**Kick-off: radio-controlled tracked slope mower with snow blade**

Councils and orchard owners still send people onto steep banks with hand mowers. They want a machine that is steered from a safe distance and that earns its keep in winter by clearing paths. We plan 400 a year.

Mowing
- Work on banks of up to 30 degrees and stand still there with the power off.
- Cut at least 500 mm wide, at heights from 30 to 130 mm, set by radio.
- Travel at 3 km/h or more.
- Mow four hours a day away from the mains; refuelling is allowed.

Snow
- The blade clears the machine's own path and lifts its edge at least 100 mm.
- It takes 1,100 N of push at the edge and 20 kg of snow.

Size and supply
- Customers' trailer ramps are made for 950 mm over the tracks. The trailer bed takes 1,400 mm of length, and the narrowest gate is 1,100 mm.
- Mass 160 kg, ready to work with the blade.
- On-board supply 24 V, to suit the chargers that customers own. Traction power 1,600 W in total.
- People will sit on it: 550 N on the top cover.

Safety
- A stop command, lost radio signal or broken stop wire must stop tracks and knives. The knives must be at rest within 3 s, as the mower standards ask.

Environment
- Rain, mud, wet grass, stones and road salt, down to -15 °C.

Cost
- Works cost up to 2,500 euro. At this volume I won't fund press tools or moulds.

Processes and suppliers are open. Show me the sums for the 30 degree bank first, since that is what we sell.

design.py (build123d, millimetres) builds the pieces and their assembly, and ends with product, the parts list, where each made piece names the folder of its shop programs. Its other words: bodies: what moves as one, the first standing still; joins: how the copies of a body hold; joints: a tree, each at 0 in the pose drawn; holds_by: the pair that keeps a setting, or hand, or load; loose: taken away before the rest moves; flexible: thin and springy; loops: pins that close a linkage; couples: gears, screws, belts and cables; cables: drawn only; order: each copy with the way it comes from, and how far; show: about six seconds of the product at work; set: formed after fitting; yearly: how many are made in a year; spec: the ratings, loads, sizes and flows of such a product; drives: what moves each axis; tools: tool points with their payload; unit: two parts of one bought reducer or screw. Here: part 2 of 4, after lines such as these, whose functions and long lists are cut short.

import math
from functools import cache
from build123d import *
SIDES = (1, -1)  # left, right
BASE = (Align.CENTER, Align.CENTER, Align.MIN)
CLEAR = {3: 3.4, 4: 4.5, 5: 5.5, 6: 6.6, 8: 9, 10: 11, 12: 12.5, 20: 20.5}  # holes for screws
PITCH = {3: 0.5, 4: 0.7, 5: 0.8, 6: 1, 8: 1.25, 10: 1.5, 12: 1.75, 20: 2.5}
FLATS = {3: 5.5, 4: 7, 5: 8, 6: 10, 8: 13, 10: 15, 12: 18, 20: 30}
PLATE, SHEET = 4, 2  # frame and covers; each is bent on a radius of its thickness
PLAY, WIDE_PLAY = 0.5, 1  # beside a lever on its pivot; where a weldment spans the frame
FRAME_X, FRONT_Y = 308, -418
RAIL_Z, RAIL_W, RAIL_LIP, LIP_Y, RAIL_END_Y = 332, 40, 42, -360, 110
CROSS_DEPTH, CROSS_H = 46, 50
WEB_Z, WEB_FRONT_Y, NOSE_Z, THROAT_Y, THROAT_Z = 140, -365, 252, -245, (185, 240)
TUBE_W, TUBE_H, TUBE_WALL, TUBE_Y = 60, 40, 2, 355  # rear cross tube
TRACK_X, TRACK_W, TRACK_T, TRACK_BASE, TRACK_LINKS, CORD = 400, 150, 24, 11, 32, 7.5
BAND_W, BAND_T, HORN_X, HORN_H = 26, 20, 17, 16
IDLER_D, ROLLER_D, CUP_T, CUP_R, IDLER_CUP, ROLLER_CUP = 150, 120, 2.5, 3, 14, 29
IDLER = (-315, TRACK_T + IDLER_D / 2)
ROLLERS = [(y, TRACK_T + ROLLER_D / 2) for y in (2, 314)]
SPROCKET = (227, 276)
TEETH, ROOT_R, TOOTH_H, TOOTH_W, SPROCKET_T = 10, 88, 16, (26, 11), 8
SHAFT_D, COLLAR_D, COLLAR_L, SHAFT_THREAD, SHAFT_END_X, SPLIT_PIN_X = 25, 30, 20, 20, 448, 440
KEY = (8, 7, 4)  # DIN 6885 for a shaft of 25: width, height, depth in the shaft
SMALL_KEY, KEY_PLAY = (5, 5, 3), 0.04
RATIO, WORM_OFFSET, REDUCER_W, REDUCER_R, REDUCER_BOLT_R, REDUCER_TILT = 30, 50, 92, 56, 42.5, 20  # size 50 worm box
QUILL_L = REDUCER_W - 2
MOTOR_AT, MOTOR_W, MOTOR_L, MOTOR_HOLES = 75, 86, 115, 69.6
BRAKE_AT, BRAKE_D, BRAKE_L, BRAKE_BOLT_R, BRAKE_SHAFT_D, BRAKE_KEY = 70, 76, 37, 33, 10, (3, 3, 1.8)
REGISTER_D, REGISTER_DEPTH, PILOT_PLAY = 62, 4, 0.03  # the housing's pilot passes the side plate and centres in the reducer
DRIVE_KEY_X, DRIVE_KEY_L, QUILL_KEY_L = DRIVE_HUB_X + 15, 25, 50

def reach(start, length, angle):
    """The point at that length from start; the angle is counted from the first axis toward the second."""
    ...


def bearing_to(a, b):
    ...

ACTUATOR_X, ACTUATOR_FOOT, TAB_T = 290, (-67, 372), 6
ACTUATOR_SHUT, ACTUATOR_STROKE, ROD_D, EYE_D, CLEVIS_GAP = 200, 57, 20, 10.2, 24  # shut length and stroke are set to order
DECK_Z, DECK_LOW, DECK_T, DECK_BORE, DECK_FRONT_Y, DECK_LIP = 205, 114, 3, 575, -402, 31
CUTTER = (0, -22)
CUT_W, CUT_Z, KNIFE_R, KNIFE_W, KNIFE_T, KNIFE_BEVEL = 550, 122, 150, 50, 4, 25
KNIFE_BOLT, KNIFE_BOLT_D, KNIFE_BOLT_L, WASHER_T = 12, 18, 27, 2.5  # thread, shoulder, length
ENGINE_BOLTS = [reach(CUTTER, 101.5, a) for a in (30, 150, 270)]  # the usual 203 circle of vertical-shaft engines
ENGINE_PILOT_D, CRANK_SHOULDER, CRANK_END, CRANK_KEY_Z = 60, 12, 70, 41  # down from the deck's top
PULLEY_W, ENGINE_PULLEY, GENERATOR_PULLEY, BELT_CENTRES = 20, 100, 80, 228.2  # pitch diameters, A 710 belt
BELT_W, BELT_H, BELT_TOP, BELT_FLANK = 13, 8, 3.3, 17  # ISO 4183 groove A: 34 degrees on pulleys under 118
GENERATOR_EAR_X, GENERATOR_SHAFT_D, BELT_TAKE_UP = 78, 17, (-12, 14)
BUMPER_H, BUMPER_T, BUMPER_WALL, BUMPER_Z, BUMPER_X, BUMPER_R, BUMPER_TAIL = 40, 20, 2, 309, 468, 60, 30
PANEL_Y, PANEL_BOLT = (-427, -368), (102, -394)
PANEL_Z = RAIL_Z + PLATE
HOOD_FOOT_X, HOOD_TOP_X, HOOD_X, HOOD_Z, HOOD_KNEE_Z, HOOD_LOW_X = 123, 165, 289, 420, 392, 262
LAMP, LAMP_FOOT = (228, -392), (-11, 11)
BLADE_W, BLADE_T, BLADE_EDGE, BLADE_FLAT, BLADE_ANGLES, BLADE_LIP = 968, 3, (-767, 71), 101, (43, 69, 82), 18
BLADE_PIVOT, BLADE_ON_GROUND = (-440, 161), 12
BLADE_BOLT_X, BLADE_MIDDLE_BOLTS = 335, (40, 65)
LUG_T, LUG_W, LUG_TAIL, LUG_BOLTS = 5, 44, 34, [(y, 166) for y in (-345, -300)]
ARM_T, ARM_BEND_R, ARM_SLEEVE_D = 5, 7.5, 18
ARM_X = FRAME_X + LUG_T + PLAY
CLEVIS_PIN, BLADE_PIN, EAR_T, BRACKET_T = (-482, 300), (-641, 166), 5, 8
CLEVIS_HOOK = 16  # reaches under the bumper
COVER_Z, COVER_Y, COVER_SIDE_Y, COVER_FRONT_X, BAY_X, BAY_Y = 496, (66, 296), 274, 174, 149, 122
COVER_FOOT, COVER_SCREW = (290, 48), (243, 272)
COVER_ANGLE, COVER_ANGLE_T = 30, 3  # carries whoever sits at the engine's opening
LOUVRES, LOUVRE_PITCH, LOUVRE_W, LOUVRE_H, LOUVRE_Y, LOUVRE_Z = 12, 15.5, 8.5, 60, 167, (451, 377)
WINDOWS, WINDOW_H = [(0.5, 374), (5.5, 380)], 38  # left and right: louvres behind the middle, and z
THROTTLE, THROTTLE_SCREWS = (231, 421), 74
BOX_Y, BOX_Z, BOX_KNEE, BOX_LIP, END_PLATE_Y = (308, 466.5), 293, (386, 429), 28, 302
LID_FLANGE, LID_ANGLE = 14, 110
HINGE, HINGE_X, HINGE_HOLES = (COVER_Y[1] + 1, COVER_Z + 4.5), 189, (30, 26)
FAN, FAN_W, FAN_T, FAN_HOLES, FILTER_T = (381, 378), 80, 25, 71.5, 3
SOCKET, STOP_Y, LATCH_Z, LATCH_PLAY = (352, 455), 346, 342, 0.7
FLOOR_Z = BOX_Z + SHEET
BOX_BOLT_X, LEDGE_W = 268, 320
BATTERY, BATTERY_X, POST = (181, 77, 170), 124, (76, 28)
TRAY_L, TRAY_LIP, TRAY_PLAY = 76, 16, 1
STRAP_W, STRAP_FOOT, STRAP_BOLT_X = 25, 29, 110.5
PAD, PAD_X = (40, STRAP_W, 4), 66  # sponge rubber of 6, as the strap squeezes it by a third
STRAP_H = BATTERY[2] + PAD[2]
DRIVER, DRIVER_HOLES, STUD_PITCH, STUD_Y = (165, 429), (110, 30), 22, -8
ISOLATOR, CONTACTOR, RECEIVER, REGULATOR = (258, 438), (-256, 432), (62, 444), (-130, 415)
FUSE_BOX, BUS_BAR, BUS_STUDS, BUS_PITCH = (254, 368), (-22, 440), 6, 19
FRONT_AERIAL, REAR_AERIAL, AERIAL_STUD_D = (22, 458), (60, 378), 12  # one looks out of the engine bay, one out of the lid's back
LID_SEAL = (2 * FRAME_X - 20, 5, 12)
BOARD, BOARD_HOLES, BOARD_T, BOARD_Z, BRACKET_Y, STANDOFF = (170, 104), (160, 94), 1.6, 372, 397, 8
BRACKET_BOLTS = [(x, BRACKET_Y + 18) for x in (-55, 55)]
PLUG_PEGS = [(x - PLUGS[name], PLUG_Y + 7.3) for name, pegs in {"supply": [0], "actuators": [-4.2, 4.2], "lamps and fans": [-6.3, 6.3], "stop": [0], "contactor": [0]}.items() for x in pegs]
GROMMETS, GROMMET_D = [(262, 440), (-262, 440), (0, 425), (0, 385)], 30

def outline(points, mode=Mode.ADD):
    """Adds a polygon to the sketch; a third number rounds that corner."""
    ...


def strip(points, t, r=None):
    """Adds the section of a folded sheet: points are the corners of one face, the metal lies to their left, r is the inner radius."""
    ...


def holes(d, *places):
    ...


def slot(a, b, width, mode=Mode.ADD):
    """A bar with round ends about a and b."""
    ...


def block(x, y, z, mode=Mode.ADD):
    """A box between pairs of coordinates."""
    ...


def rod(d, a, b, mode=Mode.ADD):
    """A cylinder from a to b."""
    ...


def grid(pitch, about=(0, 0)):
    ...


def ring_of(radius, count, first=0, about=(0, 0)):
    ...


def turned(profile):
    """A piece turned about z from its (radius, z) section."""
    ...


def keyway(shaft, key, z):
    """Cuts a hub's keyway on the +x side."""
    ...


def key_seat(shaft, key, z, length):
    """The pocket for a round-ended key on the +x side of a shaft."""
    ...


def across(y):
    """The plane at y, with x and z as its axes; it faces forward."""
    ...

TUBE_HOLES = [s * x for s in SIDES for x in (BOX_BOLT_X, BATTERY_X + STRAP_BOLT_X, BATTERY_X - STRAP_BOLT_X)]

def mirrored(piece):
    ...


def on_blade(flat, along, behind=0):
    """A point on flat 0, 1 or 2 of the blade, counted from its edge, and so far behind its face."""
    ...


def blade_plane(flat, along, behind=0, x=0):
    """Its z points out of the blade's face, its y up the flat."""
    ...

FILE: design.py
@cache
def make_left_push_arm():
    """Arm and rib in one, with two feet folded out against the blade."""
    (y, z), half, fold, foot = BLADE_PIVOT, LUG_W / 2, BLADE_T + ARM_T + ARM_BEND_R, (25, 75)
    step = lambda flat: [on_blade(flat, foot[0], fold + 3), on_blade(flat, foot[0], fold), on_blade(flat, foot[1], fold), on_blade(flat, foot[1], fold + 3)]
    with BuildPart() as arm:
        with BuildSketch(Plane.YZ.offset(ARM_X)):
            outline([(*on_blade(0, foot[0], fold + 22), 6), *step(0)[1:], on_blade(1, 3, fold + 3), on_blade(2, 2, fold + 3), *step(2)[:3], (*on_blade(2, foot[1], fold + 20), 6),
                     (y - 165, z + half, 30), (y + half, z + half, half - 1), (y + half, z - half, half - 1), (y - 200, z - half, 30)])
            holes(ARM_SLEEVE_D, BLADE_PIVOT)
        extrude(amount=ARM_T)
        for flat in (0, 2):
            face = blade_plane(flat, foot[1], BLADE_T)
            with BuildSketch(Plane(face.origin, x_dir=(1, 0, 0), z_dir=-face.y_dir)):
                strip([(BLADE_BOLT_X + 16, 0), (ARM_X, 0), (ARM_X, -ARM_T - ARM_BEND_R - 1)], ARM_T, ARM_BEND_R)
            extrude(amount=foot[1] - foot[0])
            with Locations(blade_plane(flat, BLADE_FLAT / 2, BLADE_T, BLADE_BOLT_X)):
                Hole(CLEAR[8] / 2, ARM_T)
    return arm.part


def make_right_push_arm():
    return mirrored(make_left_push_arm())


def make_blade_lug():
    (y, z), half, end = BLADE_PIVOT, LUG_W / 2, LUG_BOLTS[1][0] + LUG_TAIL / 2
    with BuildPart() as lug:
        with BuildSketch(Plane.YZ):
            tail = z + half - LUG_TAIL
            outline([(y - half, z + half, half - 1), (y - half, z - half, half - 1), (WEB_FRONT_Y - 10, z - half, 20), (LUG_BOLTS[0][0], tail, 20), (end, tail, 12), (end, z + half, 12)])
            holes(CLEAR[8], *LUG_BOLTS)
            holes(10.3, BLADE_PIVOT)
        extrude(amount=LUG_T)
    return lug.part


def make_bracket_base():
    """Behind the blade's middle flat; y is counted up that flat"""
    with BuildPart() as base:
        with BuildSketch():
            with Locations((0, BLADE_FLAT / 2)):
                RectangleRounded(CLEVIS_GAP + 2 * EAR_T + 16, 76, 5)
            holes(8, *[(0, along) for along in BLADE_MIDDLE_BOLTS])
        extrude(amount=BRACKET_T)
    return base.part


def make_bracket_ear():
    root, tilt = BLADE_T + BRACKET_T, BLADE_ANGLES[1]
    with BuildPart() as ear:
        with BuildSketch(Plane.YZ):
            outline([on_blade(1, 20, root), reach(BLADE_PIN, 12, tilt - 160), reach(BLADE_PIN, 12, tilt - 40), on_blade(1, 80, root)])
            with Locations(BLADE_PIN):
                Circle(12)
            holes(CLEAR[6], BLADE_PIN)
        extrude(amount=EAR_T)
    return ear.part


def make_clevis_plate():
    """Lies under the lamp panel; its tongue is folded round the bumper, which holds it down when the blade is pressed on the ground."""
    half, tongue, rear, face = HOOD_FOOT_X - 5, CLEVIS_GAP / 2, FRONT_Y + CROSS_DEPTH, FRONT_Y - BUMPER_T - PLAY
    with BuildPart() as plate:
        with BuildSketch(Plane.XY.offset(RAIL_Z)):
            right = [(half, rear, 3), (half, PANEL_Y[0] + 3, 3), (tongue, PANEL_Y[0] + 3), (tongue, PANEL_Y[0])]
            outline(right + [(-p[0], *p[1:]) for p in right[::-1]])
            holes(CLEAR[8], *[(s * PANEL_BOLT[0], PANEL_BOLT[1]) for s in SIDES])
        extrude(amount=PLATE)
        with BuildSketch(Plane.YZ):
            under = BUMPER_Z - BUMPER_H / 2 - PLAY
            strip([(face + CLEVIS_HOOK, under), (face, under), (face, RAIL_Z), (PANEL_Y[0] + 1, RAIL_Z)], PLATE)
        extrude(amount=tongue, both=True)
    return plate.part


def make_clevis_ear():
    """Rests on the bumper when the blade hangs."""
    face, top, root = FRONT_Y - BUMPER_T, BUMPER_Z + BUMPER_H / 2, PANEL_Y[0] + 3
    with BuildPart() as ear:
        with BuildSketch(Plane.YZ):
            outline([(root, PANEL_Z), (face - 12, PANEL_Z, 10), reach(CLEVIS_PIN, 13, 140), reach(CLEVIS_PIN, 13, 275), (face, top - BUMPER_H + 2), (face, top), (root, top)])
            with Locations(CLEVIS_PIN):
                Circle(13)
            holes(CLEAR[6], CLEVIS_PIN)
        extrude(amount=EAR_T)
    return ear.part


# ---------------------------------------------------------------- cover and rear box
def hinge_screws(row):
    """On the cover (row -1) or the lid (row 1)."""
    return [(s * HINGE_X + i * HINGE_HOLES[0] / 2, HINGE[0] + row * HINGE_HOLES[1] / 2) for s in SIDES for i in (1, -1)]


THROTTLE_HOLES = [(THROTTLE[0] + i * THROTTLE_SCREWS / 2, THROTTLE[1]) for i in (1, -1)]


def make_cover():
    """Top, two louvred sides and two front faces with feet, folded from one sheet."""
    bend, (front, rear) = 2 * SHEET, COVER_Y
    fold_x, fold_y, fold_z, low = FRAME_X - bend, front + bend, COVER_Z - bend, RAIL_Z + bend
    with BuildPart() as cover:
        with BuildSketch(Plane.XY.offset(COVER_Z)):
            outline([(0, BAY_Y), (BAY_X, BAY_Y, 14), (BAY_X, fold_y + 2, 14), (COVER_FRONT_X, fold_y + 2), (COVER_FRONT_X, fold_y), (fold_x - 1, fold_y), (fold_x - 1, fold_y + 1),
                     (fold_x, fold_y + 1), (fold_x, COVER_SIDE_Y), (fold_x - 2, COVER_SIDE_Y), (fold_x - 2, rear, 16), (0, rear)])
            holes(CLEAR[6], COVER_SCREW)
            holes(CLEAR[5], *hinge_screws(-1)[:2])
        extrude(amount=-SHEET)
        with BuildSketch(across(COVER_SIDE_Y)):
            strip([(FRAME_X, fold_z - 3), (FRAME_X, COVER_Z), (fold_x - 1, COVER_Z)], SHEET)
        extrude(amount=COVER_SIDE_Y - fold_y - 1)
        with BuildSketch(Plane.YZ.offset(FRAME_X)):
            outline([(front, fold_z - 1), (front, RAIL_Z + PLAY), (COVER_SIDE_Y, RAIL_Z + PLAY), (COVER_SIDE_Y, fold_z - 1)])
            for z in LOUVRE_Z:
                with Locations((LOUVRE_Y, z)):
                    with GridLocations(LOUVRE_PITCH, 0, LOUVRES, 1):
                        SlotOverall(LOUVRE_H, LOUVRE_W, rotation=90, mode=Mode.SUBTRACT)
        extrude(amount=-SHEET)
        with BuildSketch(Plane.YZ.offset(COVER_FRONT_X)):
            strip([(fold_y + 1, COVER_Z), (front, COVER_Z), (front, fold_z - 3)], SHEET)
        extrude(amount=fold_x - 1 - COVER_FRONT_X)
        with BuildSketch(across(front + SHEET)):
            edge, foot = FRAME_X - SHEET - 0.4, COVER_FOOT[0] - 13
            outline([(COVER_FRONT_X, fold_z - 1), (COVER_FRONT_X, low + 2, 25), (foot, low + 2), (edge, low + 2), (edge, fold_z - 1)])
        extrude(amount=SHEET)
        with BuildSketch(Plane.YZ.offset(foot)):
            strip([(COVER_FOOT[1] - 11, RAIL_Z), (front + SHEET, RAIL_Z), (front + SHEET, low + 3)], SHEET)
        extrude(amount=26)
        with Locations((*COVER_FOOT, RAIL_Z + SHEET)):
            Hole(CLEAR[6] / 2, SHEET)
        mirror(about=Plane.YZ)
        for s, (k, z) in zip(SIDES, WINDOWS):
            with Locations((s * FRAME_X, LOUVRE_Y + k * LOUVRE_PITCH, z)):
                Box(2 * SHEET, 2 * LOUVRE_PITCH, WINDOW_H, mode=Mode.SUBTRACT)
        for x, z in THROTTLE_HOLES:
            rod(CLEAR[6], (x, front, z), (x, front + SHEET, z), Mode.SUBTRACT)
    return cover.part


def make_cover_angle():
    """Under the cover's top behind the engine's opening; its upright leg meets the sides between two louvres"""
    rear, top, end = BAY_Y + 1 + COVER_ANGLE, COVER_Z - SHEET, FRAME_X - SHEET - PLAY
    low = top - COVER_ANGLE
    with BuildPart() as angle:
        with BuildSketch(Plane.YZ):
            strip([(rear, low), (rear, top), (rear - COVER_ANGLE, top)], COVER_ANGLE_T)
        extrude(amount=FRAME_X - 2 * SHEET, both=True)  # stops short of the cover's bends
        block((-end, end), (rear - COVER_ANGLE_T, rear), (low, top - 2 * COVER_ANGLE_T))
    return angle.part


DRIVER_SCREWS = [p for s in SIDES for p in grid(DRIVER_HOLES, (s * DRIVER[0], DRIVER[1]))]
FUSE_BOX_SCREWS = [(FUSE_BOX[0] + i * 18, FUSE_BOX[1] + i * 34) for i in (1, -1)]
BUS_BAR_SCREWS = [(BUS_BAR[0] + i * 2 * BUS_PITCH, BUS_BAR[1]) for i in (1, -1)]
CONTACTOR_SCREWS = [(CONTACTOR[0], CONTACTOR[1] + i * 16) for i in (1, -1)]
RECEIVER_SCREWS = [(RECEIVER[0] + i * 18, RECEIVER[1]) for i in (1, -1)]
REGULATOR_SCREWS = [(REGULATOR[0] + i * 45, REGULATOR[1]) for i in (1, -1)]
CLINCH_HOLE = 8.75


def make_box_body():
    """Floor, rear lip and bulkhead; two tabs and a ledge on the bulkhead carry cover and lid, and whoever sits on them."""
    bend, (front, rear), half = 2 * SHEET, BOX_Y, FRAME_X - SHEET
    top, wing = COVER_Z - SHEET - bend - 2, RAIL_Z + 4
    with BuildPart() as box:
        with BuildSketch(Plane.YZ):
            strip([(front, top), (front, BOX_Z), (rear, BOX_Z), (rear, BOX_Z + BOX_LIP)], SHEET)
        extrude(amount=half)
        block((half - bend - 2, half), (front, front + SHEET), (wing - 3, wing), Mode.SUBTRACT)
        block((half - bend, half), (front, front + SHEET), (wing, top), Mode.SUBTRACT)
        with BuildSketch(Plane.XY.offset(wing)):  # closes the gap behind the cover's side
            strip([(half, COVER_SIDE_Y - 4), (half, front + SHEET), (half - bend - 1, front + SHEET)], SHEET)
        extrude(amount=top - wing)
        with BuildSketch(Plane.YZ.offset(COVER_SCREW[0])):
            strip([(front + SHEET, top - 1), (front + SHEET, COVER_Z - SHEET), (COVER_SCREW[1] - 14, COVER_Z - SHEET)], SHEET)
        extrude(amount=20, both=True)
        with BuildSketch(Plane.YZ):
            strip([(front + SHEET, top - 1), (front + SHEET, COVER_Z - SHEET), (COVER_SCREW[1] - 14, COVER_Z - SHEET)], SHEET)
        extrude(amount=LEDGE_W / 2)
        with Locations((*COVER_SCREW, COVER_Z - SHEET)):
            Hole(CLINCH_HOLE / 2, SHEET)
        mirror(about=Plane.YZ)
        with BuildSketch(Plane.XY.offset(BOX_Z)):
            for d, places in ((CLEAR[8], [(x, TUBE_Y) for x in TUBE_HOLES]), (CLEAR[5], DRIVER_SCREWS + CONTACTOR_SCREWS + BUS_BAR_SCREWS + BRACKET_BOLTS), (CLEAR[4], RECEIVER_SCREWS), (22.3, [ISOLATOR])):
                with Locations(*places):
                    Circle(d / 2)
        extrude(amount=SHEET, mode=Mode.SUBTRACT)
        with BuildSketch(across(front + SHEET)):
            for d, places in ((GROMMET_D, GROMMETS), (CLEAR[5], REGULATOR_SCREWS + FUSE_BOX_SCREWS), (CLEAR[AERIAL_STUD_D], [FRONT_AERIAL])):
                with Locations(*places):
                    Circle(d / 2)
        extrude(amount=SHEET, mode=Mode.SUBTRACT)
    return box.part


def end_plate(socket):
    rear, top = BOX_Y[1] - 1.5, COVER_Z - SHEET - 1.5
    with BuildPart() as plate:
        with BuildSketch(Plane.YZ):
            outline([(END_PLATE_Y, BOX_Z), (rear, BOX_Z), (rear, BOX_KNEE[1] - 2, 2), (BOX_KNEE[0] - 1.5, top, 2), (END_PLATE_Y, top)])
            with Locations(FAN):  # fan grille
                for r in (14, 25, 36):
                    for k in range(3):
                        gap = math.degrees(6 / r)
                        SlotArc(Edge.make_circle(r, start_angle=90 + 120 * k + gap, end_angle=210 + 120 * k - gap), 6.5, mode=Mode.SUBTRACT)
            holes(CLEAR[5], *grid((FAN_HOLES, FAN_HOLES), FAN))
            if socket:
                holes(20.3, SOCKET)
        extrude(amount=SHEET)
    return plate.part


def make_left_end_plate():
    return end_plate(socket=True)


def make_right_end_plate():
    return end_plate(socket=False)


def make_lid():
    """Top, slope and back of the rear box, with narrow flanges over the end plates."""
    bend, rear, half = 2 * SHEET, BOX_Y[1] + SHEET, FRAME_X + PLAY + SHEET
    path = [(rear, BOX_Z), (rear, BOX_KNEE[1]), (BOX_KNEE[0], COVER_Z), (HINGE[0] + 1, COVER_Z)]
    with BuildPart() as lid:
        with BuildSketch(Plane.YZ):
            strip(path, SHEET)
        extrude(amount=half - bend)
        for a, b, short in zip(path, path[1:], ((0, 7.5), (7.5, 5.5), (5.5, 4))):
            way = bearing_to(a, b)
            with BuildSketch(Plane((0, *reach(a, short[0], way)), x_dir=(1, 0, 0), z_dir=(0, *reach((0, 0), 1, way)))):
                strip([(half, -LID_FLANGE), (half, 0), (half - bend - 1, 0)], SHEET)
            extrude(amount=math.dist(a, b) - sum(short))
        with Locations(*[(*p, COVER_Z) for p in hinge_screws(1)[:2]]):
            Hole(CLEAR[5] / 2, SHEET)
        mirror(about=Plane.YZ)
        with Locations((0, STOP_Y, COVER_Z)):
            Hole(22.3 / 2, SHEET)  # the standard hole of a 22 mm button
        for d, (x, z) in ((19.3, (0, LATCH_Z)), (CLEAR[AERIAL_STUD_D], REAR_AERIAL)):
            rod(d, (x, rear - SHEET, z), (x, rear, z), Mode.SUBTRACT)
    return lid.part


STRAP_X = BATTERY[0] / 2 + SHEET + 1


def make_battery_strap():
    with BuildPart() as strap:
        with BuildSketch(Plane.XZ):
            right = [(STRAP_X + STRAP_FOOT, SHEET), (STRAP_X, SHEET), (STRAP_X, STRAP_H + SHEET)]
            strip(right + [(-x, z) for x, z in right[::-1]], SHEET)
        extrude(amount=STRAP_W / 2, both=True)
        with Locations(*[(s * STRAP_BOLT_X, 0, SHEET) for s in SIDES]):
            Hole(CLEAR[8] / 2, SHEET)
    return strap.part


def make_battery_tray():
    """Its lips hold the battery fore and aft, the strap's legs across; its ears lie under the strap's feet."""
    half, ear, flat_half = BATTERY[1] / 2 + TRAY_PLAY + SHEET, STRAP_X + STRAP_FOOT, STRAP_W / 2
    with BuildPart() as tray:
        with BuildSketch(Plane.YZ):
            strip([(-half, TRAY_LIP), (-half, 0), (half, 0), (half, TRAY_LIP)], SHEET)
        extrude(amount=TRAY_L / 2, both=True)
        with BuildSketch():
            right = [(TRAY_L / 2, 10 - half), (STRAP_X, -flat_half), (ear, -flat_half, 3), (ear, flat_half, 3), (STRAP_X, flat_half), (TRAY_L / 2, half - 10)]
            outline(right + [(-p[0], *p[1:]) for p in right[::-1]])
            holes(CLEAR[8], *[(s * STRAP_BOLT_X, 0) for s in SIDES])
        extrude(amount=SHEET)
    return tray.part


BOARD_SCREWS = grid(BOARD_HOLES, (0, BOARD_Z))


def make_board_bracket():
    with BuildPart() as bracket:
        with BuildSketch(Plane.YZ):
            strip([(BRACKET_Y, BOARD_Z + BOARD[1] / 2 + 3), (BRACKET_Y, FLOOR_Z), (BRACKET_Y + 28, FLOOR_Z)], SHEET)
        extrude(amount=BOARD[0] / 2 + 3, both=True)
        with Locations(*[(*p, FLOOR_Z + SHEET) for p in BRACKET_BOLTS]):
            Hole(CLEAR[5] / 2, SHEET)
        for x, z in BOARD_SCREWS:
            rod(CLEAR[3], (x, BRACKET_Y, z), (x, BRACKET_Y + SHEET, z), Mode.SUBTRACT)
    return bracket.part


def make_control_board():
    with BuildPart() as board:
        with BuildSketch():
            Rectangle(*BOARD)
            holes(3.2, *grid(BOARD_HOLES))
            holes(3, *PLUG_PEGS)
        extrude(amount=BOARD_T)
    return board.part


# ---------------------------------------------------------------- standard parts
FLANGE_HEAD = {5: (5.4, 11.8), 6: (6.6, 14.2), 8: (8.1, 18), 10: (9.2, 22.3)}  # DIN 6921: height, flange
BUTTON_HEAD = {3: (1.65, 5.7, 2), 4: (2.2, 7.6, 2.5), 5: (2.75, 9.5, 3), 6: (3.3, 10.5, 4)}  # ISO 7380: height, head, key


def hexagon(flats, height, flange=0):
    """A chamfered hexagon on z = 0, with its flange if it has one."""
    with BuildPart() as head:
        with BuildSketch():
            RegularPolygon(flats / 2, 6, major_radius=False)
        extrude(amount=height)
        Cone(0.475 * flats + 1.732 * height, 0.475 * flats, height, align=BASE, mode=Mode.INTERSECT)
        if flange:
            add(turned([(0, 0), (flange / 2, 0), (flange / 2, 1.2), (flats / 2 - 0.1, 1.2 + 0.22 * (flange - flats)), (0, 1.2 + 0.22 * (flange - flats))]))
    return head.part


def shank(d, length):
    tip = 0.6 * PITCH[d]
    return turned([(0, 0), (d / 2, 0), (d / 2, tip - length), (d / 2 - tip, -length), (0, -length)])


@cache
def make_flange_bolt(d, length):
    with BuildPart() as bolt:
        add(hexagon(FLATS[d], *FLANGE_HEAD[d]))
        add(shank(d, length))
    return bolt.part


@cache
def make_hex_bolt(d, length):
    with BuildPart() as bolt:
        add(hexagon(*{10: (16, 6.4), 12: (18, 7.5), 20: (30, 12.5)}[d]))
        add(shank(d, length))
    return bolt.part


@cache
def make_button_screw(d, length):
    height, head, key = BUTTON_HEAD[d]
    with BuildPart() as screw:
        add(turned([(0, 0), (head / 2, 0), (head / 2, 0.7 * height, height / 2), (0.7 * key, height), (0, height)]))
        add(shank(d, length))
        with BuildSketch(Plane.XY.offset(height)):
            RegularPolygon(key / 2, 6, major_radius=False)
        extrude(amount=-0.7 * height, mode=Mode.SUBTRACT)
    return screw.part

@cache
def make_cap_screw(d, length):
    with BuildPart() as screw:
        Cylinder(FLATS[d] / 2, d, align=BASE)
        add(shank(d, length))
        with BuildSketch(Plane.XY.offset(d)):
            RegularPolygon((d - 1) / 2, 6, major_radius=False)
        extrude(amount=-0.55 * d, mode=Mode.SUBTRACT)
    return screw.part


def make_fan_screw():
    with BuildPart() as screw:
        add(turned([(0, 2.4), (4, 2.4, 1.5), (4, 0), (2.5, 0), (2.5, -11.5), (1.9, -13), (0, -13)]))
        with Locations((0, 0, 2.4)):
            with PolarLocations(0, 2, angular_range=180):
                Box(4.4, 1, 3.6, mode=Mode.SUBTRACT)
    return screw.part


@cache
def make_nut(d, flats, height, flange=0, insert=0):
    """insert: the height of a lock nut's nylon collar."""
    with BuildPart() as nut:
        add(hexagon(flats, height, flange))
        if insert:
            with Locations((0, 0, height)):
                Cone(0.47 * flats, 0.4 * flats, insert, align=BASE)
        Hole(d / 2)
    return nut.part


def make_flange_nut(d):
    return make_nut(d, FLATS[d], d, FLANGE_HEAD[d][1])


def make_lock_nut(d):
    return make_nut(d, *{10: (16, 8.4, 0, 3), 12: (18, 10.8, 0, 3.6), 20: (30, 18, 0, 6)}[d])


def make_slotted_nut():
    with BuildPart() as nut:
        add(hexagon(30, 10))
        rod(28, (0, 0, 9), (0, 0, 16))
        Hole(SHAFT_THREAD / 2)
        with Locations((0, 0, 10.5)):
            with PolarLocations(0, 3, angular_range=180):
                Box(40, 4.5, 6, align=BASE, mode=Mode.SUBTRACT)
    return nut.part


def make_split_pin():
    """Its eye lies in a slot of the castle nut; one leg is bent over the shaft's end, the other down the nut."""
    d, leg, eye, over, under = 3.7, 2, (13.8, 1.3), (-11.4, SHAFT_END_X - SPLIT_PIN_X + 1.1), (-18.5, -0.7)
    with BuildPart() as pin:
        with BuildSketch(Plane.XZ):
            with Locations(eye):
                Circle(d)
                Circle(d / 2, mode=Mode.SUBTRACT)
        extrude(amount=2, both=True)
        rod(d, (11.8, 0, 0), (-12.8, 0, 0))
        for corners in ([(over[0], 0), over, (-3, over[1])], [(-12, under[1]), under, (under[0], -8)]):
            with BuildLine(Plane.XZ) as path:
                FilletPolyline(*corners, radius=1.3)
            with BuildSketch(Plane(path.line @ 0, z_dir=path.line % 0)):
                Circle(leg / 2)
            sweep(path=path.wire())
    return pin.part


@cache
def make_ring(bore, outer, height):
    """A washer, a shim or one ring of a bearing."""
    return turned([(bore / 2, 0), (outer / 2, 0), (outer / 2, height), (bore / 2, height)])


def make_spring_pin(d, length):
    """As fitted; free, it is 0.5 to 0.8 larger than its hole."""
    r = d / 2
    with BuildPart() as pin:
        add(turned([(r - 1.5, 0), (r - 0.75, 0), (r, 1.8), (r, length - 1.8), (r - 0.75, length), (r - 1.5, length)]))
        block((0, d), (-0.5, 0.5), (0, length), Mode.SUBTRACT)
    return pin.part


def make_clinch_nut():
    return turned([(3, -0.9), (CLINCH_HOLE / 2, -0.9), (CLINCH_HOLE / 2, 0), (5.5, 0), (5.5, 4), (3, 4)])


@cache
def make_grommet(hole, panel, wall):
    r, lip = hole / 2, hole / 15
    return turned([(r - wall, 2), (r + wall, 2, 1), (r + wall, 0), (r, 0), (r, -panel), (r + lip, -panel), (r, -panel - 2), (r - wall, -panel - 2)])


def make_knife_bolt():
    """The knife swings on its shoulder, and its plain shank fills the disc's reamed hole."""
    with BuildPart() as bolt:
        add(hexagon(27, 6))
        rod(KNIFE_BOLT_D, (0, 0, 0), (0, 0, -KNIFE_T - PLAY))
        add(shank(KNIFE_BOLT, KNIFE_BOLT_L))
    return bolt.part


# ---------------------------------------------------------------- rubber track
TRACK_WHEELS = [(SPROCKET, ROOT_R), (IDLER, IDLER_D / 2), (ROLLERS[1], ROLLER_D / 2)]


def track_runs():
    """For each wheel: the directions from its centre in which the track arrives and leaves."""
    leaves = [bearing_to(a, b) - math.degrees(math.acos((p - q) / math.dist(a, b))) for (a, p), (b, q) in zip(TRACK_WHEELS, TRACK_WHEELS[1:] + TRACK_WHEELS[:1])]
    return [(a, a + (b - a) % 360) for a, b in zip(leaves[-1:] + leaves[:-1], leaves)]


def track_line(out):
    """The closed line that lies so far outside the track's inner face."""
    arcs = [[reach(c, r + out, a) for a in (first, (first + last) / 2, last)] for (c, r), (first, last) in zip(TRACK_WHEELS, track_runs())]
    return Wire([e for a, b in zip(arcs, arcs[1:] + arcs[:1]) for e in (Edge.make_three_point_arc(*a), Edge.make_line(a[2], b[0]))])


def track_places(shift):
    """One place for each link on the inner face, x across and z outward; with no shift the first lies over the sprocket's top tooth."""
    line, places = track_line(CORD), []
    start = math.radians(90 - track_runs()[0][0] % 360) * (ROOT_R + CORD) / line.length
    for k in range(TRACK_LINKS):
        u = (start + (k + shift) / TRACK_LINKS) % 1
        p, way = line.position_at(u), line.tangent_at(u)
        places.append(Plane((0, p.X, p.Y), x_dir=(1, 0, 0), z_dir=(0, way.Y, -way.X)).offset(-CORD).location)
    return places


def make_track():
    with BuildPart() as tread:  # a block with a spur, drawn for the +x row
        for z, grow in ((TRACK_BASE - 4, 7), (TRACK_T, 0)):
            with BuildSketch(Plane.XY.offset(z)):
                a, b = BAND_W / 2 + 7 - grow * 0.8, TRACK_W / 2 - 8 + grow * 0.8
                Polygon((a, 8 + grow), (a, grow * -0.8), (36 - grow, -5 - grow), (39 - grow * 0.7, -16 - grow), (49 + grow * 0.7, -16 - grow), (52 + grow, -5 - grow), (b, grow * -0.8), (b, 9 + grow), (44, 5 + grow), align=None)
        loft(ruled=True)
    with BuildPart() as horn:  # on the steel core of each link
        with BuildSketch(Plane.YZ):
            Polygon((-13, 3), (-5, -HORN_H), (5, -HORN_H), (13, 3), align=None)
        extrude(amount=5, both=True)
    with BuildPart() as pocket:  # for a tooth of the sprocket
        with BuildSketch(Plane.YZ):
            Polygon((-17, -4), (17, -4), (8, TOOTH_H + 1), (-8, TOOTH_H + 1), align=None)
        extrude(amount=SPROCKET_T / 2 + 3, both=True)
    with BuildPart() as track:
        for out, width in ((TRACK_BASE, TRACK_W), (BAND_T, BAND_W)):
            with BuildSketch(Plane.YZ):
                add(Face(track_line(out), [track_line(0)]))
            extrude(amount=width / 2, both=True)
        add([place * tread.part for place in track_places(0.25)] + [place * Rot(0, 0, 180) * tread.part for place in track_places(0.75)]
            + [place * Pos(s * HORN_X, 0, 0) * horn.part for place in track_places(0.5) for s in SIDES])
        add([place * pocket.part for place in track_places(0)], mode=Mode.SUBTRACT)
        split(bisect_by=Plane.XY)
    return track.part


# ---------------------------------------------------------------- gearmotor: x is the output axis, the worm runs along z at y = WORM_OFFSET
WORM_D, MOTOR_SHAFT_D, MOTOR_FLANGE = 28, 14, 8
BRAKE_SCREWS, BRAKE_FLANGE = ring_of(BRAKE_BOLT_R, 3, 90), 10


def make_reducer_housing():
    half = REDUCER_W / 2
    with BuildPart() as housing:
        rod(2 * REDUCER_R, (6 - half, 0, 0), (half - 6, 0, 0))
        rod(2 * REDUCER_BOLT_R + 18, (-half, 0, 0), (half, 0, 0))
        rod(56, (0, WORM_OFFSET, -BRAKE_AT), (0, WORM_OFFSET, MOTOR_AT))
        rod(BRAKE_D, (0, WORM_OFFSET, -BRAKE_AT), (0, WORM_OFFSET, BRAKE_FLANGE - BRAKE_AT))
        with BuildSketch(Plane.XY.offset(MOTOR_AT)):
            with Locations((0, WORM_OFFSET)):
                RectangleRounded(MOTOR_W, MOTOR_W, 6)
            holes(6, *grid((MOTOR_HOLES, MOTOR_HOLES), (0, WORM_OFFSET)))
        extrude(amount=-12)
        rod(40.1, (-half, 0, 0), (half, 0, 0), Mode.SUBTRACT)
        rod(78, (-16, 0, 0), (16, 0, 0), Mode.SUBTRACT)
        rod(WORM_D + 0.1, (0, WORM_OFFSET, -44), (0, WORM_OFFSET, 44), Mode.SUBTRACT)
        rod(WORM_D - 3.9, (0, WORM_OFFSET, 0), (0, WORM_OFFSET, MOTOR_AT), Mode.SUBTRACT)
        rod(BRAKE_SHAFT_D + 0.1, (0, WORM_OFFSET, 0), (0, WORM_OFFSET, -BRAKE_AT), Mode.SUBTRACT)
        for x, y in BRAKE_SCREWS:
            rod(4, (x, WORM_OFFSET + y, -BRAKE_AT), (x, WORM_OFFSET + y, BRAKE_FLANGE - BRAKE_AT), Mode.SUBTRACT)
        for s in SIDES:
            rod(REGISTER_D, (s * half, 0, 0), (s * (half - REGISTER_DEPTH), 0, 0), Mode.SUBTRACT)
            for p in ring_of(REDUCER_BOLT_R, 4, 45):
                rod(8, (s * half, *p), (s * (half - 16), *p), Mode.SUBTRACT)
    return housing.part


def make_reducer_wheel():
    """The worm wheel on its hollow shaft, drawn about z."""
    with BuildPart() as wheel:
        Cylinder(20, QUILL_L)
        Cylinder(WORM_OFFSET - WORM_D / 2 - 0.5, 31)
        Hole(SHAFT_D / 2)
        keyway(SHAFT_D, KEY, (-QUILL_L, QUILL_L))
    return wheel.part


def make_reducer_worm():
    with BuildPart() as worm:
        Cylinder(WORM_D / 2, 87.8)
        rod(WORM_D - 4, (0, 0, 0), (0, 0, MOTOR_AT - 2))
        rod(MOTOR_SHAFT_D, (0, 0, MOTOR_AT - 32), (0, 0, MOTOR_AT), Mode.SUBTRACT)
        keyway(MOTOR_SHAFT_D, SMALL_KEY, (MOTOR_AT - 32, MOTOR_AT))
        rod(BRAKE_SHAFT_D, (0, 0, 0), (0, 0, -BRAKE_AT - 22))
        add(key_seat(BRAKE_SHAFT_D, BRAKE_KEY, -BRAKE_AT - 12, 12))
    return worm.part


def make_brake_body():
    """Flange, armature and coil inside a dust band; it hangs below z = 0."""
    with BuildPart() as body:
        add(turned([(9.5, 0), (BRAKE_D / 2, 0), (BRAKE_D / 2, 1 - BRAKE_L), (BRAKE_D / 2 - 1, -BRAKE_L), (0, -BRAKE_L), (0, -24), (9.5, -24), (9.5, -10.6), (29, -10.6), (29, -4.9), (9.5, -4.9)]))
        with Locations(*BRAKE_SCREWS):
            Hole(4.3 / 2)
    return body.part


def make_brake_rotor():
    with BuildPart() as rotor:
        rod(57, (0, 0, -5), (0, 0, -10.5))
        rod(18, (0, 0, -5), (0, 0, -19))
        Hole(BRAKE_SHAFT_D / 2)
        keyway(BRAKE_SHAFT_D, BRAKE_KEY, (-BRAKE_L, 0))
    return rotor.part


def make_motor_stator():
    with BuildPart() as stator:
        with BuildSketch():
            RectangleRounded(MOTOR_W, MOTOR_W, 6)
            holes(CLEAR[6], *grid((MOTOR_HOLES, MOTOR_HOLES)))
        extrude(amount=MOTOR_FLANGE)
        with BuildSketch():
            RegularPolygon(MOTOR_W / 2, 8, major_radius=False, rotation=22.5)
            with PolarLocations(MOTOR_W / 2, 4):  # cooling grooves
                with GridLocations(0, 8, 1, 4):
                    Rectangle(5, 3.5, mode=Mode.SUBTRACT)
        extrude(amount=MOTOR_L)
        block((-17, 17), (MOTOR_W / 2 - 4, MOTOR_W / 2 + 9), (44, 82))  # terminal box
        rod(46, (0, 0, 12), (0, 0, MOTOR_L - 22), Mode.SUBTRACT)
        rod(17.1, (0, 0, 0), (0, 0, MOTOR_L - 8), Mode.SUBTRACT)
    return stator.part


def make_motor_rotor():
    with BuildPart() as rotor:
        rod(MOTOR_SHAFT_D, (0, 0, -30), (0, 0, 0))
        rod(17, (0, 0, 0), (0, 0, MOTOR_L - 8.5))
        rod(45, (0, 0, 12.5), (0, 0, MOTOR_L - 22.5))
        add(key_seat(MOTOR_SHAFT_D, SMALL_KEY, -16, 20))
    return rotor.part


# ---------------------------------------------------------------- linear actuator: rear pin along x, rod toward -y, motor on top
ACTUATOR_MOTOR_Z = 41


def make_actuator_housing():
    with BuildPart() as housing:
        with BuildSketch(across(-18)):  # gear case
            outline([(-21, -20, 8), (21, -20, 8), (21, ACTUATOR_MOTOR_Z + 23, 20), (-21, ACTUATOR_MOTOR_Z + 23, 20)])
        extrude(amount=26)
        with BuildSketch(across(-23)):  # the seam of its cover
            outline([(-22, -21), (22, -21), (22, ACTUATOR_MOTOR_Z + 24), (-22, ACTUATOR_MOTOR_Z + 24)])
            outline([(-20.3, -19.3, 8), (20.3, -19.3, 8), (20.3, ACTUATOR_MOTOR_Z + 22.3, 19.5), (-20.3, ACTUATOR_MOTOR_Z + 22.3, 19.5)], Mode.SUBTRACT)
        extrude(amount=0.8, mode=Mode.SUBTRACT)
        with BuildSketch(across(-44)):  # the tube's socket, with a screw boss at each corner
            RectangleRounded(38, 37, 6)
            with GridLocations(32, 28, 2, 2):
                Circle(4.5)
        extrude(amount=18)
        with BuildSketch(across(-44)):  # extruded tube
            RectangleRounded(34, 36, 6)
            with GridLocations(34, 14, 2, 2):
                Circle(2.5, mode=Mode.SUBTRACT)
        extrude(amount=104)
        with BuildSketch(across(-148)):
            RectangleRounded(35, 37, 7)
        extrude(amount=10)
        rod(ROD_D + 7, (0, -158, 0), (0, -160, 0))  # wiper
        for x, z in grid((24, 26)):  # the nose's screws
            rod(5, (x, -158, z), (x, -159.5, z))
        with BuildSketch(Plane.YZ):  # forked rear eye
            outline([(-19, -10), (10, -10, 9.5), (10, 10, 9.5), (-19, 10)])
            holes(EYE_D, (0, 0))
        extrude(amount=CLEVIS_GAP / 2 - PLAY, both=True)
        block((-TAB_T / 2 - PLAY, TAB_T / 2 + PLAY), (-16, 12), (-12, 12), Mode.SUBTRACT)
        rod(ROD_D + 0.1, (0, -46, 0), (0, -160, 0), Mode.SUBTRACT)
    return housing.part


def make_actuator_motor():
    with BuildPart() as motor:
        add(turned([(0, 0), (22, 0), (22, 80), (22.4, 80), (22.4, 91, 3), (10, 91), (10, 98, 1.5), (4, 98), (4, 97), (0, 97)]))
        with Locations((0, 0, 91)):  # tie screws
            with GridLocations(0, 31, 1, 2):
                Cylinder(3.2, 2.4, align=BASE)
    return motor.part


def make_actuator_rod(shut):
    """Drawn about its eye."""
    with BuildPart() as ram:
        rod(ROD_D, (0, -11, 0), (0, shut - 47, 0))
        chamfer(ram.edges().sort_by(Axis.Y)[0], 2)
        rod(EYE_D, (-ROD_D, 0, 0), (ROD_D, 0, 0), Mode.SUBTRACT)
    return ram.part


# ---------------------------------------------------------------- engine: 224 cc, vertical shaft, cylinder forward; drawn about its shaft on the deck's top
SHROUD_Z, SHROUD_TOP, NOSE_TOP, NOSE_Y, RECOIL_H, RECOIL_R = 140, 222, 192, -243, 40, (102, 73)
HEAD_X, HEAD_Y, CLEANER_X, CLEANER_Y, FILLER = 24, -226, (100, 178), (-238, -68), (103, 106)
RECOIL_NUTS = ring_of(RECOIL_R[0] - 2, 3, 34)
ENGINE_FEET = [(x - CUTTER[0], y - CUTTER[1]) for x, y in ENGINE_BOLTS]


@cache
def make_crankcase():
    with BuildPart() as case:
        add(turned([(0, -DECK_T), (ENGINE_PILOT_D / 2, -DECK_T), (ENGINE_PILOT_D / 2, 0), (114, 0), (114, 20, 4), (88, 24), (94, 62), (99, 62), (99, 70), (92, 70), (92, SHROUD_Z), (0, SHROUD_Z)]))
        block((HEAD_X - 34, HEAD_X + 34), (-70, HEAD_Y), (64, SHROUD_Z))
        with BuildSketch(*[across(y) for y in range(-104, -200, -10)]):  # cooling fins
            with Locations((HEAD_X, 94)):
                RectangleRounded(104, 90, 16)
        extrude(amount=3)
        with BuildSketch(across(HEAD_Y + 22)):
            with Locations((HEAD_X, 101)):
                RectangleRounded(92, 78, 10)
        extrude(amount=22)
        rod(44, (HEAD_X, -190, 100), (-66, -190, 100))  # exhaust port
        rod(34, (HEAD_X, -150, 100), (CLEANER_X[0], -150, 100))  # inlet
        rod(30.1, (0, 0, -DECK_T), (0, 0, 130), Mode.SUBTRACT)
        rod(120, (0, 0, 30), (0, 0, 110), Mode.SUBTRACT)
        for p in ENGINE_FEET:
            rod(8, (*p, 0), (*p, 19), Mode.SUBTRACT)
    return case.part


def make_crankshaft():
    with BuildPart() as shaft:
        add(turned([(5, -CRANK_END), (SHAFT_D / 2 - 0.01, -CRANK_END), (SHAFT_D / 2 - 0.01, -CRANK_SHOULDER), (15, -CRANK_SHOULDER), (15, 30.3), (52, 30.3), (52, 109.7), (15, 109.7), (15, 129), (0, 129),
                    (0, 38 - CRANK_END), (5, 38 - CRANK_END)]))
        add(key_seat(SHAFT_D, KEY, -CRANK_KEY_Z, QUILL_KEY_L), mode=Mode.SUBTRACT)
    return shaft.part


@cache
def make_shroud():
    slope = math.degrees(math.atan2(SHROUD_TOP - NOSE_TOP, -NOSE_Y - 95))
    nose = Plane((0, -95, SHROUD_TOP), x_dir=(1, 0, 0), z_dir=(0, *reach((0, 0), 1, 90 + slope)))
    with BuildPart() as shroud:
        with BuildSketch(Plane.XY.offset(SHROUD_Z)):
            outline([(-72, NOSE_Y, 28), (90, NOSE_Y, 28), (98, -80, 200), (124, 112, 75), (-138, 112, 108)])
        extrude(amount=SHROUD_TOP - SHROUD_Z)
        with BuildSketch(Plane.YZ):
            outline([(NOSE_Y - 1, NOSE_TOP), (-95, SHROUD_TOP, 120), (120, SHROUD_TOP), (120, SHROUD_Z), (NOSE_Y - 1, SHROUD_Z)])
        extrude(amount=150, both=True, mode=Mode.INTERSECT)
        fillet([e for e in shroud.edges() if e.bounding_box().min.Z > NOSE_TOP - 2 and any(abs(f.normal_at().Z) < 0.1 for f in shroud.faces() if e in f.edges())], 11)
        for high, shrink in ((-2, 0), (4, 5)):  # raised panel
            with BuildSketch(nose.offset(high)):
                outline([(-38 + shrink, -132 + shrink, 8), (56 - shrink, -132 + shrink, 8), (72 - shrink, -12, 4), (-68 + shrink, -12, 4)])
        loft(ruled=True)
        with BuildSketch(nose.offset(5)):  # V-shaped scoop and side vents
            outline([(8, -112, 4), (52, -30), (38, -30), (7, -78, 4), (-30, -30), (-44, -30)])
        extrude(amount=-5, taper=25, mode=Mode.SUBTRACT)
        with BuildSketch(nose.offset(2)):
            with Locations(*[(x, y) for x in (-84, 80) for y in (-14, -25, -36)]):
                SlotOverall(15, 4.5)
        extrude(amount=-9, mode=Mode.SUBTRACT)
    return shroud.part


def make_recoil_starter():
    (low, top), wall = RECOIL_R, 3
    with BuildPart() as recoil:
        add(turned([(low - wall, 0), (low + 3, 0), (low + 3, 4), (low, 4), (top + 3, RECOIL_H, 6), (0, RECOIL_H), (0, 0), (62, 0), (62, 22), (30, 22), (30, RECOIL_H - wall), (top, RECOIL_H - wall), (low - wall, 4)]))
        with BuildSketch(Plane.XY.offset(RECOIL_H)):  # top grille round the badge
            for k in range(30):
                if k % 5:
                    outline([reach((0, 0), r, 12 * k + a) for r, a in ((38, -3.6), (top - 7, -4.2), (top - 7, 4.2), (38, 3.6))])
        extrude(amount=-wall, mode=Mode.SUBTRACT)
        with BuildSketch(Plane.XY.offset(RECOIL_H)):
            Circle(31)
        extrude(amount=1)
        with BuildPart(mode=Mode.PRIVATE) as window:
            for z in (7, 16.5, 26):
                block((top - 4, low + 5), (-4.8, 4.8), (z, z + 7.5))
        add([Rot(0, 0, 30 + 7.5 * k) * window.part for k in range(48) if k % 8 not in (0, 1)], mode=Mode.SUBTRACT)
        for p in RECOIL_NUTS:  # feet
            rod(17, (*p, 4), (*p, RECOIL_H), Mode.SUBTRACT)
            rod(15, (*p, 0), (*p, 4))
        rod(16, (-56, 48, 18), (-92, 78, 26))  # rope guide and handle
        rod(13, (-90, 76, 25.5), (-112, 94, 42))
        add(Plane((-114, 96, 44), z_dir=(0.82, 0.5, 0.28)).location * turned([(0, -44), (9, -44, 5), (12, 0, 30), (9, 44, 5), (0, 44)]))
    return recoil.part


def make_recoil_nut():
    with BuildPart() as nut:
        add(hexagon(FLATS[6], 6, FLANGE_HEAD[6][1]))
        add(turned([(0, 6), (4.5, 6), (4.5, 11, 4), (0, 11)]))
    return nut.part


def make_plug_cap():
    """The spark plug's shielded cap stands out of the head beside the valve cover."""
    with BuildPart() as cap:
        rod(17, (HEAD_X - 52, -200, 126), (HEAD_X - 62, -246, 126))
        rod(15, (HEAD_X - 61, -241, 132), (HEAD_X - 68, -252, 72))
        add(make_crankcase(), mode=Mode.SUBTRACT)
    return cap.part


def make_valve_cover():
    with BuildPart() as cover:
        with BuildSketch(across(HEAD_Y)):
            with Locations((HEAD_X, 101)):
                RectangleRounded(90, 76, 10)
        extrude(amount=3)
        with BuildSketch(across(HEAD_Y - 3)):
            with Locations((HEAD_X, 101)):
                RectangleRounded(72, 68, 18)
        extrude(amount=24, taper=6)
        fillet(cover.edges().group_by(Axis.Y)[0], 6)
        for x, z in grid((76, 62), (HEAD_X, 101)):
            add(at((x, HEAD_Y - 3, z), FORWARD) * hexagon(FLATS[5], *FLANGE_HEAD[5]))
    return cover.part


def make_air_cleaner():
    mid = (sum(CLEANER_X) / 2, sum(CLEANER_Y) / 2)
    with BuildPart() as cleaner:
        with BuildSketch(Plane.XY.offset(128)):
            with Locations(mid):
                RectangleRounded(CLEANER_X[1] - CLEANER_X[0], CLEANER_Y[1] - CLEANER_Y[0], 30)
        extrude(amount=80)
        fillet(cleaner.edges().group_by(Axis.Z)[-1], 12)
        with BuildSketch(Plane.XY.offset(134)):  # the lid's rim
            with Locations((mid[0] + 1.5, mid[1])):
                RectangleRounded(CLEANER_X[1] - CLEANER_X[0] + 3, CLEANER_Y[1] - CLEANER_Y[0] + 5, 32)
        extrude(amount=6)
        with BuildSketch(Plane.XY.offset(128)):  # the base narrows to the carburettor's elbow
            with Locations((mid[0], CLEANER_Y[0] + 31)):
                RectangleRounded(CLEANER_X[1] - CLEANER_X[0] - 12, 54, 24)
        extrude(amount=-14)
        with BuildSketch(Plane.XY.offset(208)):  # knob
            with Locations(mid):
                Circle(19)
                with PolarLocations(22, 6):
                    Circle(6, mode=Mode.SUBTRACT)
        extrude(amount=13)
    return cleaner.part


def make_carburettor():
    """With its float bowl and the throttle bracket."""
    x = CLEANER_X[0]
    with BuildPart() as carburettor:
        block((x, x + 56), (-174, -126), (82, 128))
        rod(44, (x + 28, -150, 48), (x + 28, -150, 82))
        rod(7, (x + 50, -170, 104), (x + 50, -250, 104))
        block((x + 40, x + 43), (-130, 12), (92, 124))
        block((x + 40, x + 43), (-52, 12), (120, 172))
        block((x + 20, x + 66), (-52, 22), (170, 173))
        rod(10, (x + 52, 8, 173), (x + 52, 8, 184))
    return carburettor.part


def make_muffler():
    with BuildPart() as muffler:
        block((-166, -66), (-240, -110), (52, SHROUD_Z - 1))
        fillet(muffler.edges(), 14)
        rod(30, (-124, -240, 88), (-124, -228, 88), Mode.SUBTRACT)
    return muffler.part


def make_fuel_tank():
    with BuildPart() as tank:
        with BuildSketch(Plane.XY.offset(92)):
            outline([(-146, 62, 20), (142, 62, 20), (142, 150, 36), (-146, 150, 36)])
        extrude(amount=112)
        fillet(tank.edges().group_by(Axis.Z)[-1] + tank.edges().group_by(Axis.Z)[0], 14)
        with Locations(FILLER):
            add(turned([(0, 200), (23, 200), (23, 220), (31, 220), (31, 238, 5), (0, 240)]))
        with Locations((*FILLER, 230)):
            with PolarLocations(33, 10):
                Cylinder(4, 20, mode=Mode.SUBTRACT)
        add([make_shroud(), make_crankcase()], mode=Mode.SUBTRACT)
        add(Pos(0, 0, SHROUD_TOP) * Cylinder(RECOIL_R[0] + 4, 60, align=BASE, mode=Mode.PRIVATE), mode=Mode.SUBTRACT)
    return tank.part


def make_starter_motor():
    return turned([(0, 0), (26, 0, 4), (26, 84), (0, 84)])


def make_generator_housing():
    """Drawn about its shaft on the deck's top"""
    with BuildPart() as housing:
        add(turned([(0, 0), (60, 0), (60, 22), (63, 22), (63, 96), (60, 96), (60, 120, 10), (0, 120)]))
        with BuildSketch():
            slot((-GENERATOR_EAR_X, 0), (GENERATOR_EAR_X, 0), 28)
            holes(8, (-GENERATOR_EAR_X, 0), (GENERATOR_EAR_X, 0))
        extrude(amount=18)
        with Locations((0, 0, 59)):
            with PolarLocations(63, 24):
                Box(5, 6, 74, mode=Mode.SUBTRACT)
        rod(22.1, (0, 0, 0), (0, 0, 112), Mode.SUBTRACT)
        rod(71, (0, 0, 22), (0, 0, 96), Mode.SUBTRACT)
    return housing.part


GENERATOR_END = CRANK_SHOULDER + PULLEY_W - 1
GENERATOR_KEY_Z = CRANK_SHOULDER + PULLEY_W / 2


def make_generator_rotor():
    r = GENERATOR_SHAFT_D / 2 - 0.01
    with BuildPart() as rotor:
        add(turned([(3, -GENERATOR_END), (r, -GENERATOR_END), (r, -CRANK_SHOULDER), (11, -CRANK_SHOULDER), (11, 22.3), (35, 22.3), (35, 95.7), (11, 95.7), (11, 111), (0, 111), (0, 18 - GENERATOR_END), (3, 18 - GENERATOR_END)]))
        add(key_seat(GENERATOR_SHAFT_D, SMALL_KEY, -GENERATOR_KEY_Z, 16), mode=Mode.SUBTRACT)
    return rotor.part


def make_belt():
    """Round the engine's pulley at the origin and the generator's on +y."""
    r1, r2 = ENGINE_PULLEY / 2, GENERATOR_PULLEY / 2
    lean = math.degrees(math.asin((r1 - r2) / BELT_CENTRES))
    a, b = reach((0, 0), r1, lean), reach((0, BELT_CENTRES), r2, lean)
    low = BELT_W / 2 - BELT_H * math.tan(math.radians(BELT_FLANK))
    with BuildPart() as belt:
        with BuildLine() as line:
            Line(a, b)
            ThreePointArc(b, (0, BELT_CENTRES + r2), (-b[0], b[1]))
            Line((-b[0], b[1]), (-a[0], a[1]))
            ThreePointArc((-a[0], a[1]), (0, -r1), a)
        with BuildSketch(Plane((*a, 0), x_dir=(*reach((0, 0), 1, lean), 0), z_dir=(*reach((0, 0), 1, lean + 90), 0))):
            Polygon((BELT_TOP, -BELT_W / 2), (BELT_TOP, BELT_W / 2), (BELT_TOP - BELT_H, low), (BELT_TOP - BELT_H, -low), align=None)
        sweep(path=line.wire())
    return belt.part


# ---------------------------------------------------------------- lamps, controls and electrics
LAMP_FACE, LAMP_Z = (104, 64), 52  # a hood that is leant on comes to rest on its lamp


def make_lamp_body():
    """Stands on its foot at z = 0 and shines toward -y."""
    with BuildPart() as lamp:
        with BuildSketch(across(16)):
            with Locations((0, LAMP_Z)):
                RectangleRounded(*LAMP_FACE, 8)
        extrude(amount=46)
        with BuildSketch(across(-24)):  # the bezel round the reflector
            with Locations((0, LAMP_Z)):
                RectangleRounded(LAMP_FACE[0] - 8, LAMP_FACE[1] - 8, 6)
        extrude(amount=6, mode=Mode.SUBTRACT)
        with Locations((0, 16, LAMP_Z)):
            with GridLocations(9, 0, 10, 1):
                Box(4.5, 14, LAMP_FACE[1], mode=Mode.SUBTRACT)
        block((-20, 20), (-11, 9), (0, 22))
        for x in LAMP_FOOT:
            rod(8, (x, 0, 0), (x, 0, 16), Mode.SUBTRACT)
    return lamp.part


def make_lamp_reflector():
    with BuildPart() as reflector:
        with BuildSketch(across(-24)):
            with Locations((0, LAMP_Z)):
                RectangleRounded(LAMP_FACE[0] - 8, LAMP_FACE[1] - 8, 6)
        extrude(amount=6)
        with Locations(across(-30)):
            with Locations((0, LAMP_Z)):
                with GridLocations(22, 22, 4, 2):
                    Cone(3, 10, 5, align=(Align.CENTER, Align.CENTER, Align.MAX), mode=Mode.SUBTRACT)
    return reflector.part


THROTTLE_PIVOT_X, THROTTLE_LEAN = 8, 12


def make_throttle_base():
    """On a panel at z = 0, y up."""
    with BuildPart() as base:
        with BuildSketch():
            slot((-THROTTLE_SCREWS / 2, 0), (THROTTLE_SCREWS / 2, 0), 17)
            holes(CLEAR[6], (-THROTTLE_SCREWS / 2, 0), (THROTTLE_SCREWS / 2, 0))
        extrude(amount=3)
        rod(30, (THROTTLE_PIVOT_X, 0, 0), (THROTTLE_PIVOT_X, 0, 12))
        rod(10, (THROTTLE_PIVOT_X, 0, 0), (THROTTLE_PIVOT_X, 0, 27))
        with Locations((THROTTLE_PIVOT_X, 0, 26.2)):
            add(turned([(0, 0), (19, 0), (19, 9, 4), (5, 9), (5, 11, 1), (0, 11)]))
        rod(9, (THROTTLE_PIVOT_X - 8, -5, 7), (THROTTLE_PIVOT_X - 8, -32, 7))  # socket for the cable's sheath
    return base.part


def make_throttle_lever():
    with BuildPart() as handle:
        with BuildSketch(Plane.XY.offset(12.1)):
            Circle(20)
            outline([(-19, 4), (19, 4), (7, 44, 10), (10, 66, 7), (-10, 66, 7), (-7, 44, 10)])
            holes(10.1, (0, 0))
        extrude(amount=14)
    return handle.part


def hinge_leaf(row):
    """Drawn about its pin, which lies along x."""
    low = COVER_Z - HINGE[1]
    with BuildPart() as leaf:
        with BuildSketch(Plane.XY.offset(low)):
            with Locations((0, row * 13.5)):
                RectangleRounded(56, 17, 3)
        extrude(amount=7)
        for a, b in ((-24, -12.2), (12.2, 24)) if row < 0 else ((-12, 12),):
            rod(9, (a, 0, 0), (b, 0, 0))
            block((a, b), (0, row * 6), (low, 2.5))
        rod(4 if row < 0 else 4.1, (-24, 0, 0), (24, 0, 0), Mode.ADD if row < 0 else Mode.SUBTRACT)
        for i in (1, -1):
            rod(5, (i * HINGE_HOLES[0] / 2, row * HINGE_HOLES[1] / 2, low), (i * HINGE_HOLES[0] / 2, row * HINGE_HOLES[1] / 2, low + 6.5), Mode.SUBTRACT)
    return leaf.part


def make_latch_body():
    """Panel fittings have the panel's face at z = 0."""
    return turned([(6.05, 4), (11, 4), (14, 0), (9.5, 0), (9.5, -12), (6.05, -12)])


def make_latch_wing():
    with BuildPart() as wing:
        rod(12, (0, 0, -12.1), (0, 0, 6))
        with BuildSketch(Plane.XY.offset(4.1)):
            SlotOverall(34, 12, rotation=90)
        extrude(amount=14)
    return wing.part


def make_latch_tongue():
    """Ramps on both edges draw the lid shut."""
    grip, t, half = -2 * SHEET - LATCH_PLAY, 2.5, 8
    with BuildPart() as tongue:
        with BuildSketch(Plane.XZ):
            outline([(-half, -12.1), (14, -12.1), (19, grip), (36, grip), (36, grip - t), (20.5, grip - t), (15.5, -14.6), (-half, -14.6)])
        extrude(amount=half, both=True)
        with BuildSketch(Plane.YZ.offset(19)):
            for s in SIDES:
                outline([(s * half, grip), (s * (half - 5), grip), (s * half, grip - 1.8)])
        extrude(amount=17, mode=Mode.SUBTRACT)
    return tongue.part


def make_stop_body():
    with BuildPart() as body:
        add(turned([(0, -13), (11, -13), (11, 0), (30, 0), (30, 1.5), (14.75, 1.5), (14.75, 11, 1.2), (9.15, 11), (9.15, 4), (0, 4)]))
    return body.part


def make_stop_head():
    with BuildPart() as head:
        add(turned([(0, 9), (9.1, 9), (9.1, 20), (20, 20, 1.5), (20, 39, 8), (0, 39)]))
        with Locations((0, 0, 28)):
            with PolarLocations(21, 16):
                Cylinder(2, 12, mode=Mode.SUBTRACT)
    return head.part


def make_stop_contacts():
    with BuildPart() as contacts:
        block((-14, 14), (-14, 14), (-19, -13))
        with Locations((0, 0, -33)):
            with GridLocations(10, 0, 2, 1):
                Box(9.7, 38, 28)
    return contacts.part


def make_socket():
    with BuildPart() as socket:
        with BuildSketch():
            RectangleRounded(30, 38, 5)
        extrude(amount=9)
        fillet(socket.edges().group_by(Axis.Z)[-1], 2)
        rod(6, (15, -12, 6), (15, 12, 6))  # hinge of the dust flap
        rod(20, (0, 0, 0), (0, 0, -26))
    return socket.part


def make_isolator():
    """Its body lies behind the panel; the ring nut outside holds it."""
    with BuildPart() as switch:
        rod(46, (0, 0, -SHEET), (0, 0, -40))
        rod(22, (0, 0, -SHEET), (0, 0, 14))
        block((-3, 3), (-9, 9), (14, 36))
        for y in (12, -12):
            rod(10, (0, y, -40), (0, y, -56))
        for x in (14, -14):  # the second pole, for the control board
            rod(6, (x, 0, -40), (x, 0, -56))
    return switch.part


def make_fan_frame():
    with BuildPart() as frame:
        with BuildSketch():
            RectangleRounded(FAN_W, FAN_W, 4)
            holes(76.4, (0, 0))
            holes(4.3, *grid((FAN_HOLES, FAN_HOLES)))
        extrude(amount=FAN_T)
        with BuildSketch():
            Circle(17.5)
            with PolarLocations(0, 2, 45, 180):
                Rectangle(FAN_W, 4)
        extrude(amount=3)
    return frame.part


def make_fan_filter():
    """Fine mesh in a frame, between grille and intake fan."""
    with BuildPart() as screen:
        with BuildSketch():
            RectangleRounded(FAN_W, FAN_W, 4)
            holes(76.4, (0, 0))
            holes(CLEAR[5], *grid((FAN_HOLES, FAN_HOLES)))
        extrude(amount=FILTER_T)
        with BuildSketch():
            Circle(39)
            with Locations(*[(x, y) for x in range(-32, 33, 8) for y in range(-32, 33, 8) if math.hypot(x, y) < 34]):
                Rectangle(7, 7, mode=Mode.SUBTRACT)
        extrude(amount=1)
    return screen.part


def make_fan_rotor():
    with BuildPart() as rotor:
        rod(35, (0, 0, 3), (0, 0, FAN_T - 1))
        with Locations((0, 0, 14)):
            with PolarLocations(26, 7):
                Box(21, 22, 1.2, rotation=(45, 0, 0))
    return rotor.part


def make_battery():
    with BuildPart() as battery:
        Box(*BATTERY, align=BASE)
        fillet(battery.edges().filter_by(Axis.Y).group_by(Axis.Z)[-1] + battery.edges().filter_by(Axis.X).group_by(Axis.Z)[0], 3)
        for s in SIDES:
            rod(14, (POST[0], s * POST[1], BATTERY[2]), (POST[0], s * POST[1], BATTERY[2] + 2))
            rod(5, (POST[0], s * POST[1], BATTERY[2] + 2), (POST[0], s * POST[1], BATTERY[2] - 12), Mode.SUBTRACT)
    return battery.part


def make_battery_pad():
    with BuildPart() as pad:
        Box(*PAD, align=BASE)
    return pad.part


def make_lid_seal():
    with BuildPart() as seal:
        Box(*LID_SEAL, align=(Align.CENTER, Align.MIN, Align.MAX))
        with Locations(*[(x, 0, 0) for x, _ in hinge_screws(1)]):  # the heads of the hinge screws dent it
            Hole(BUTTON_HEAD[5][1] / 2, BUTTON_HEAD[5][0])
    return seal.part


def module(size, screws, d, fins=0):
    """A cased unit on z = 0, tapped from below; fins is the depth of the grooves in its top."""
    with BuildPart() as case:
        with BuildSketch():
            RectangleRounded(size[0], size[1], 4)
        extrude(amount=size[2])
        for p in screws:
            rod(d, (*p, 0), (*p, 12), Mode.SUBTRACT)
        if fins:
            with Locations((0, 0, size[2])):
                with GridLocations(8, 0, int(size[0] / 8) - 1, 1):
                    Box(4.5, size[1], 2 * fins, mode=Mode.SUBTRACT)
    return case.part


def local(places, about):
    return [(x - about[0], y - about[1]) for x, y in places]


DRIVER_SIZE, CONTACTOR_SIZE, REGULATOR_SIZE = (136, 54, 84), (40, 52, 70), (120, 84, 36)
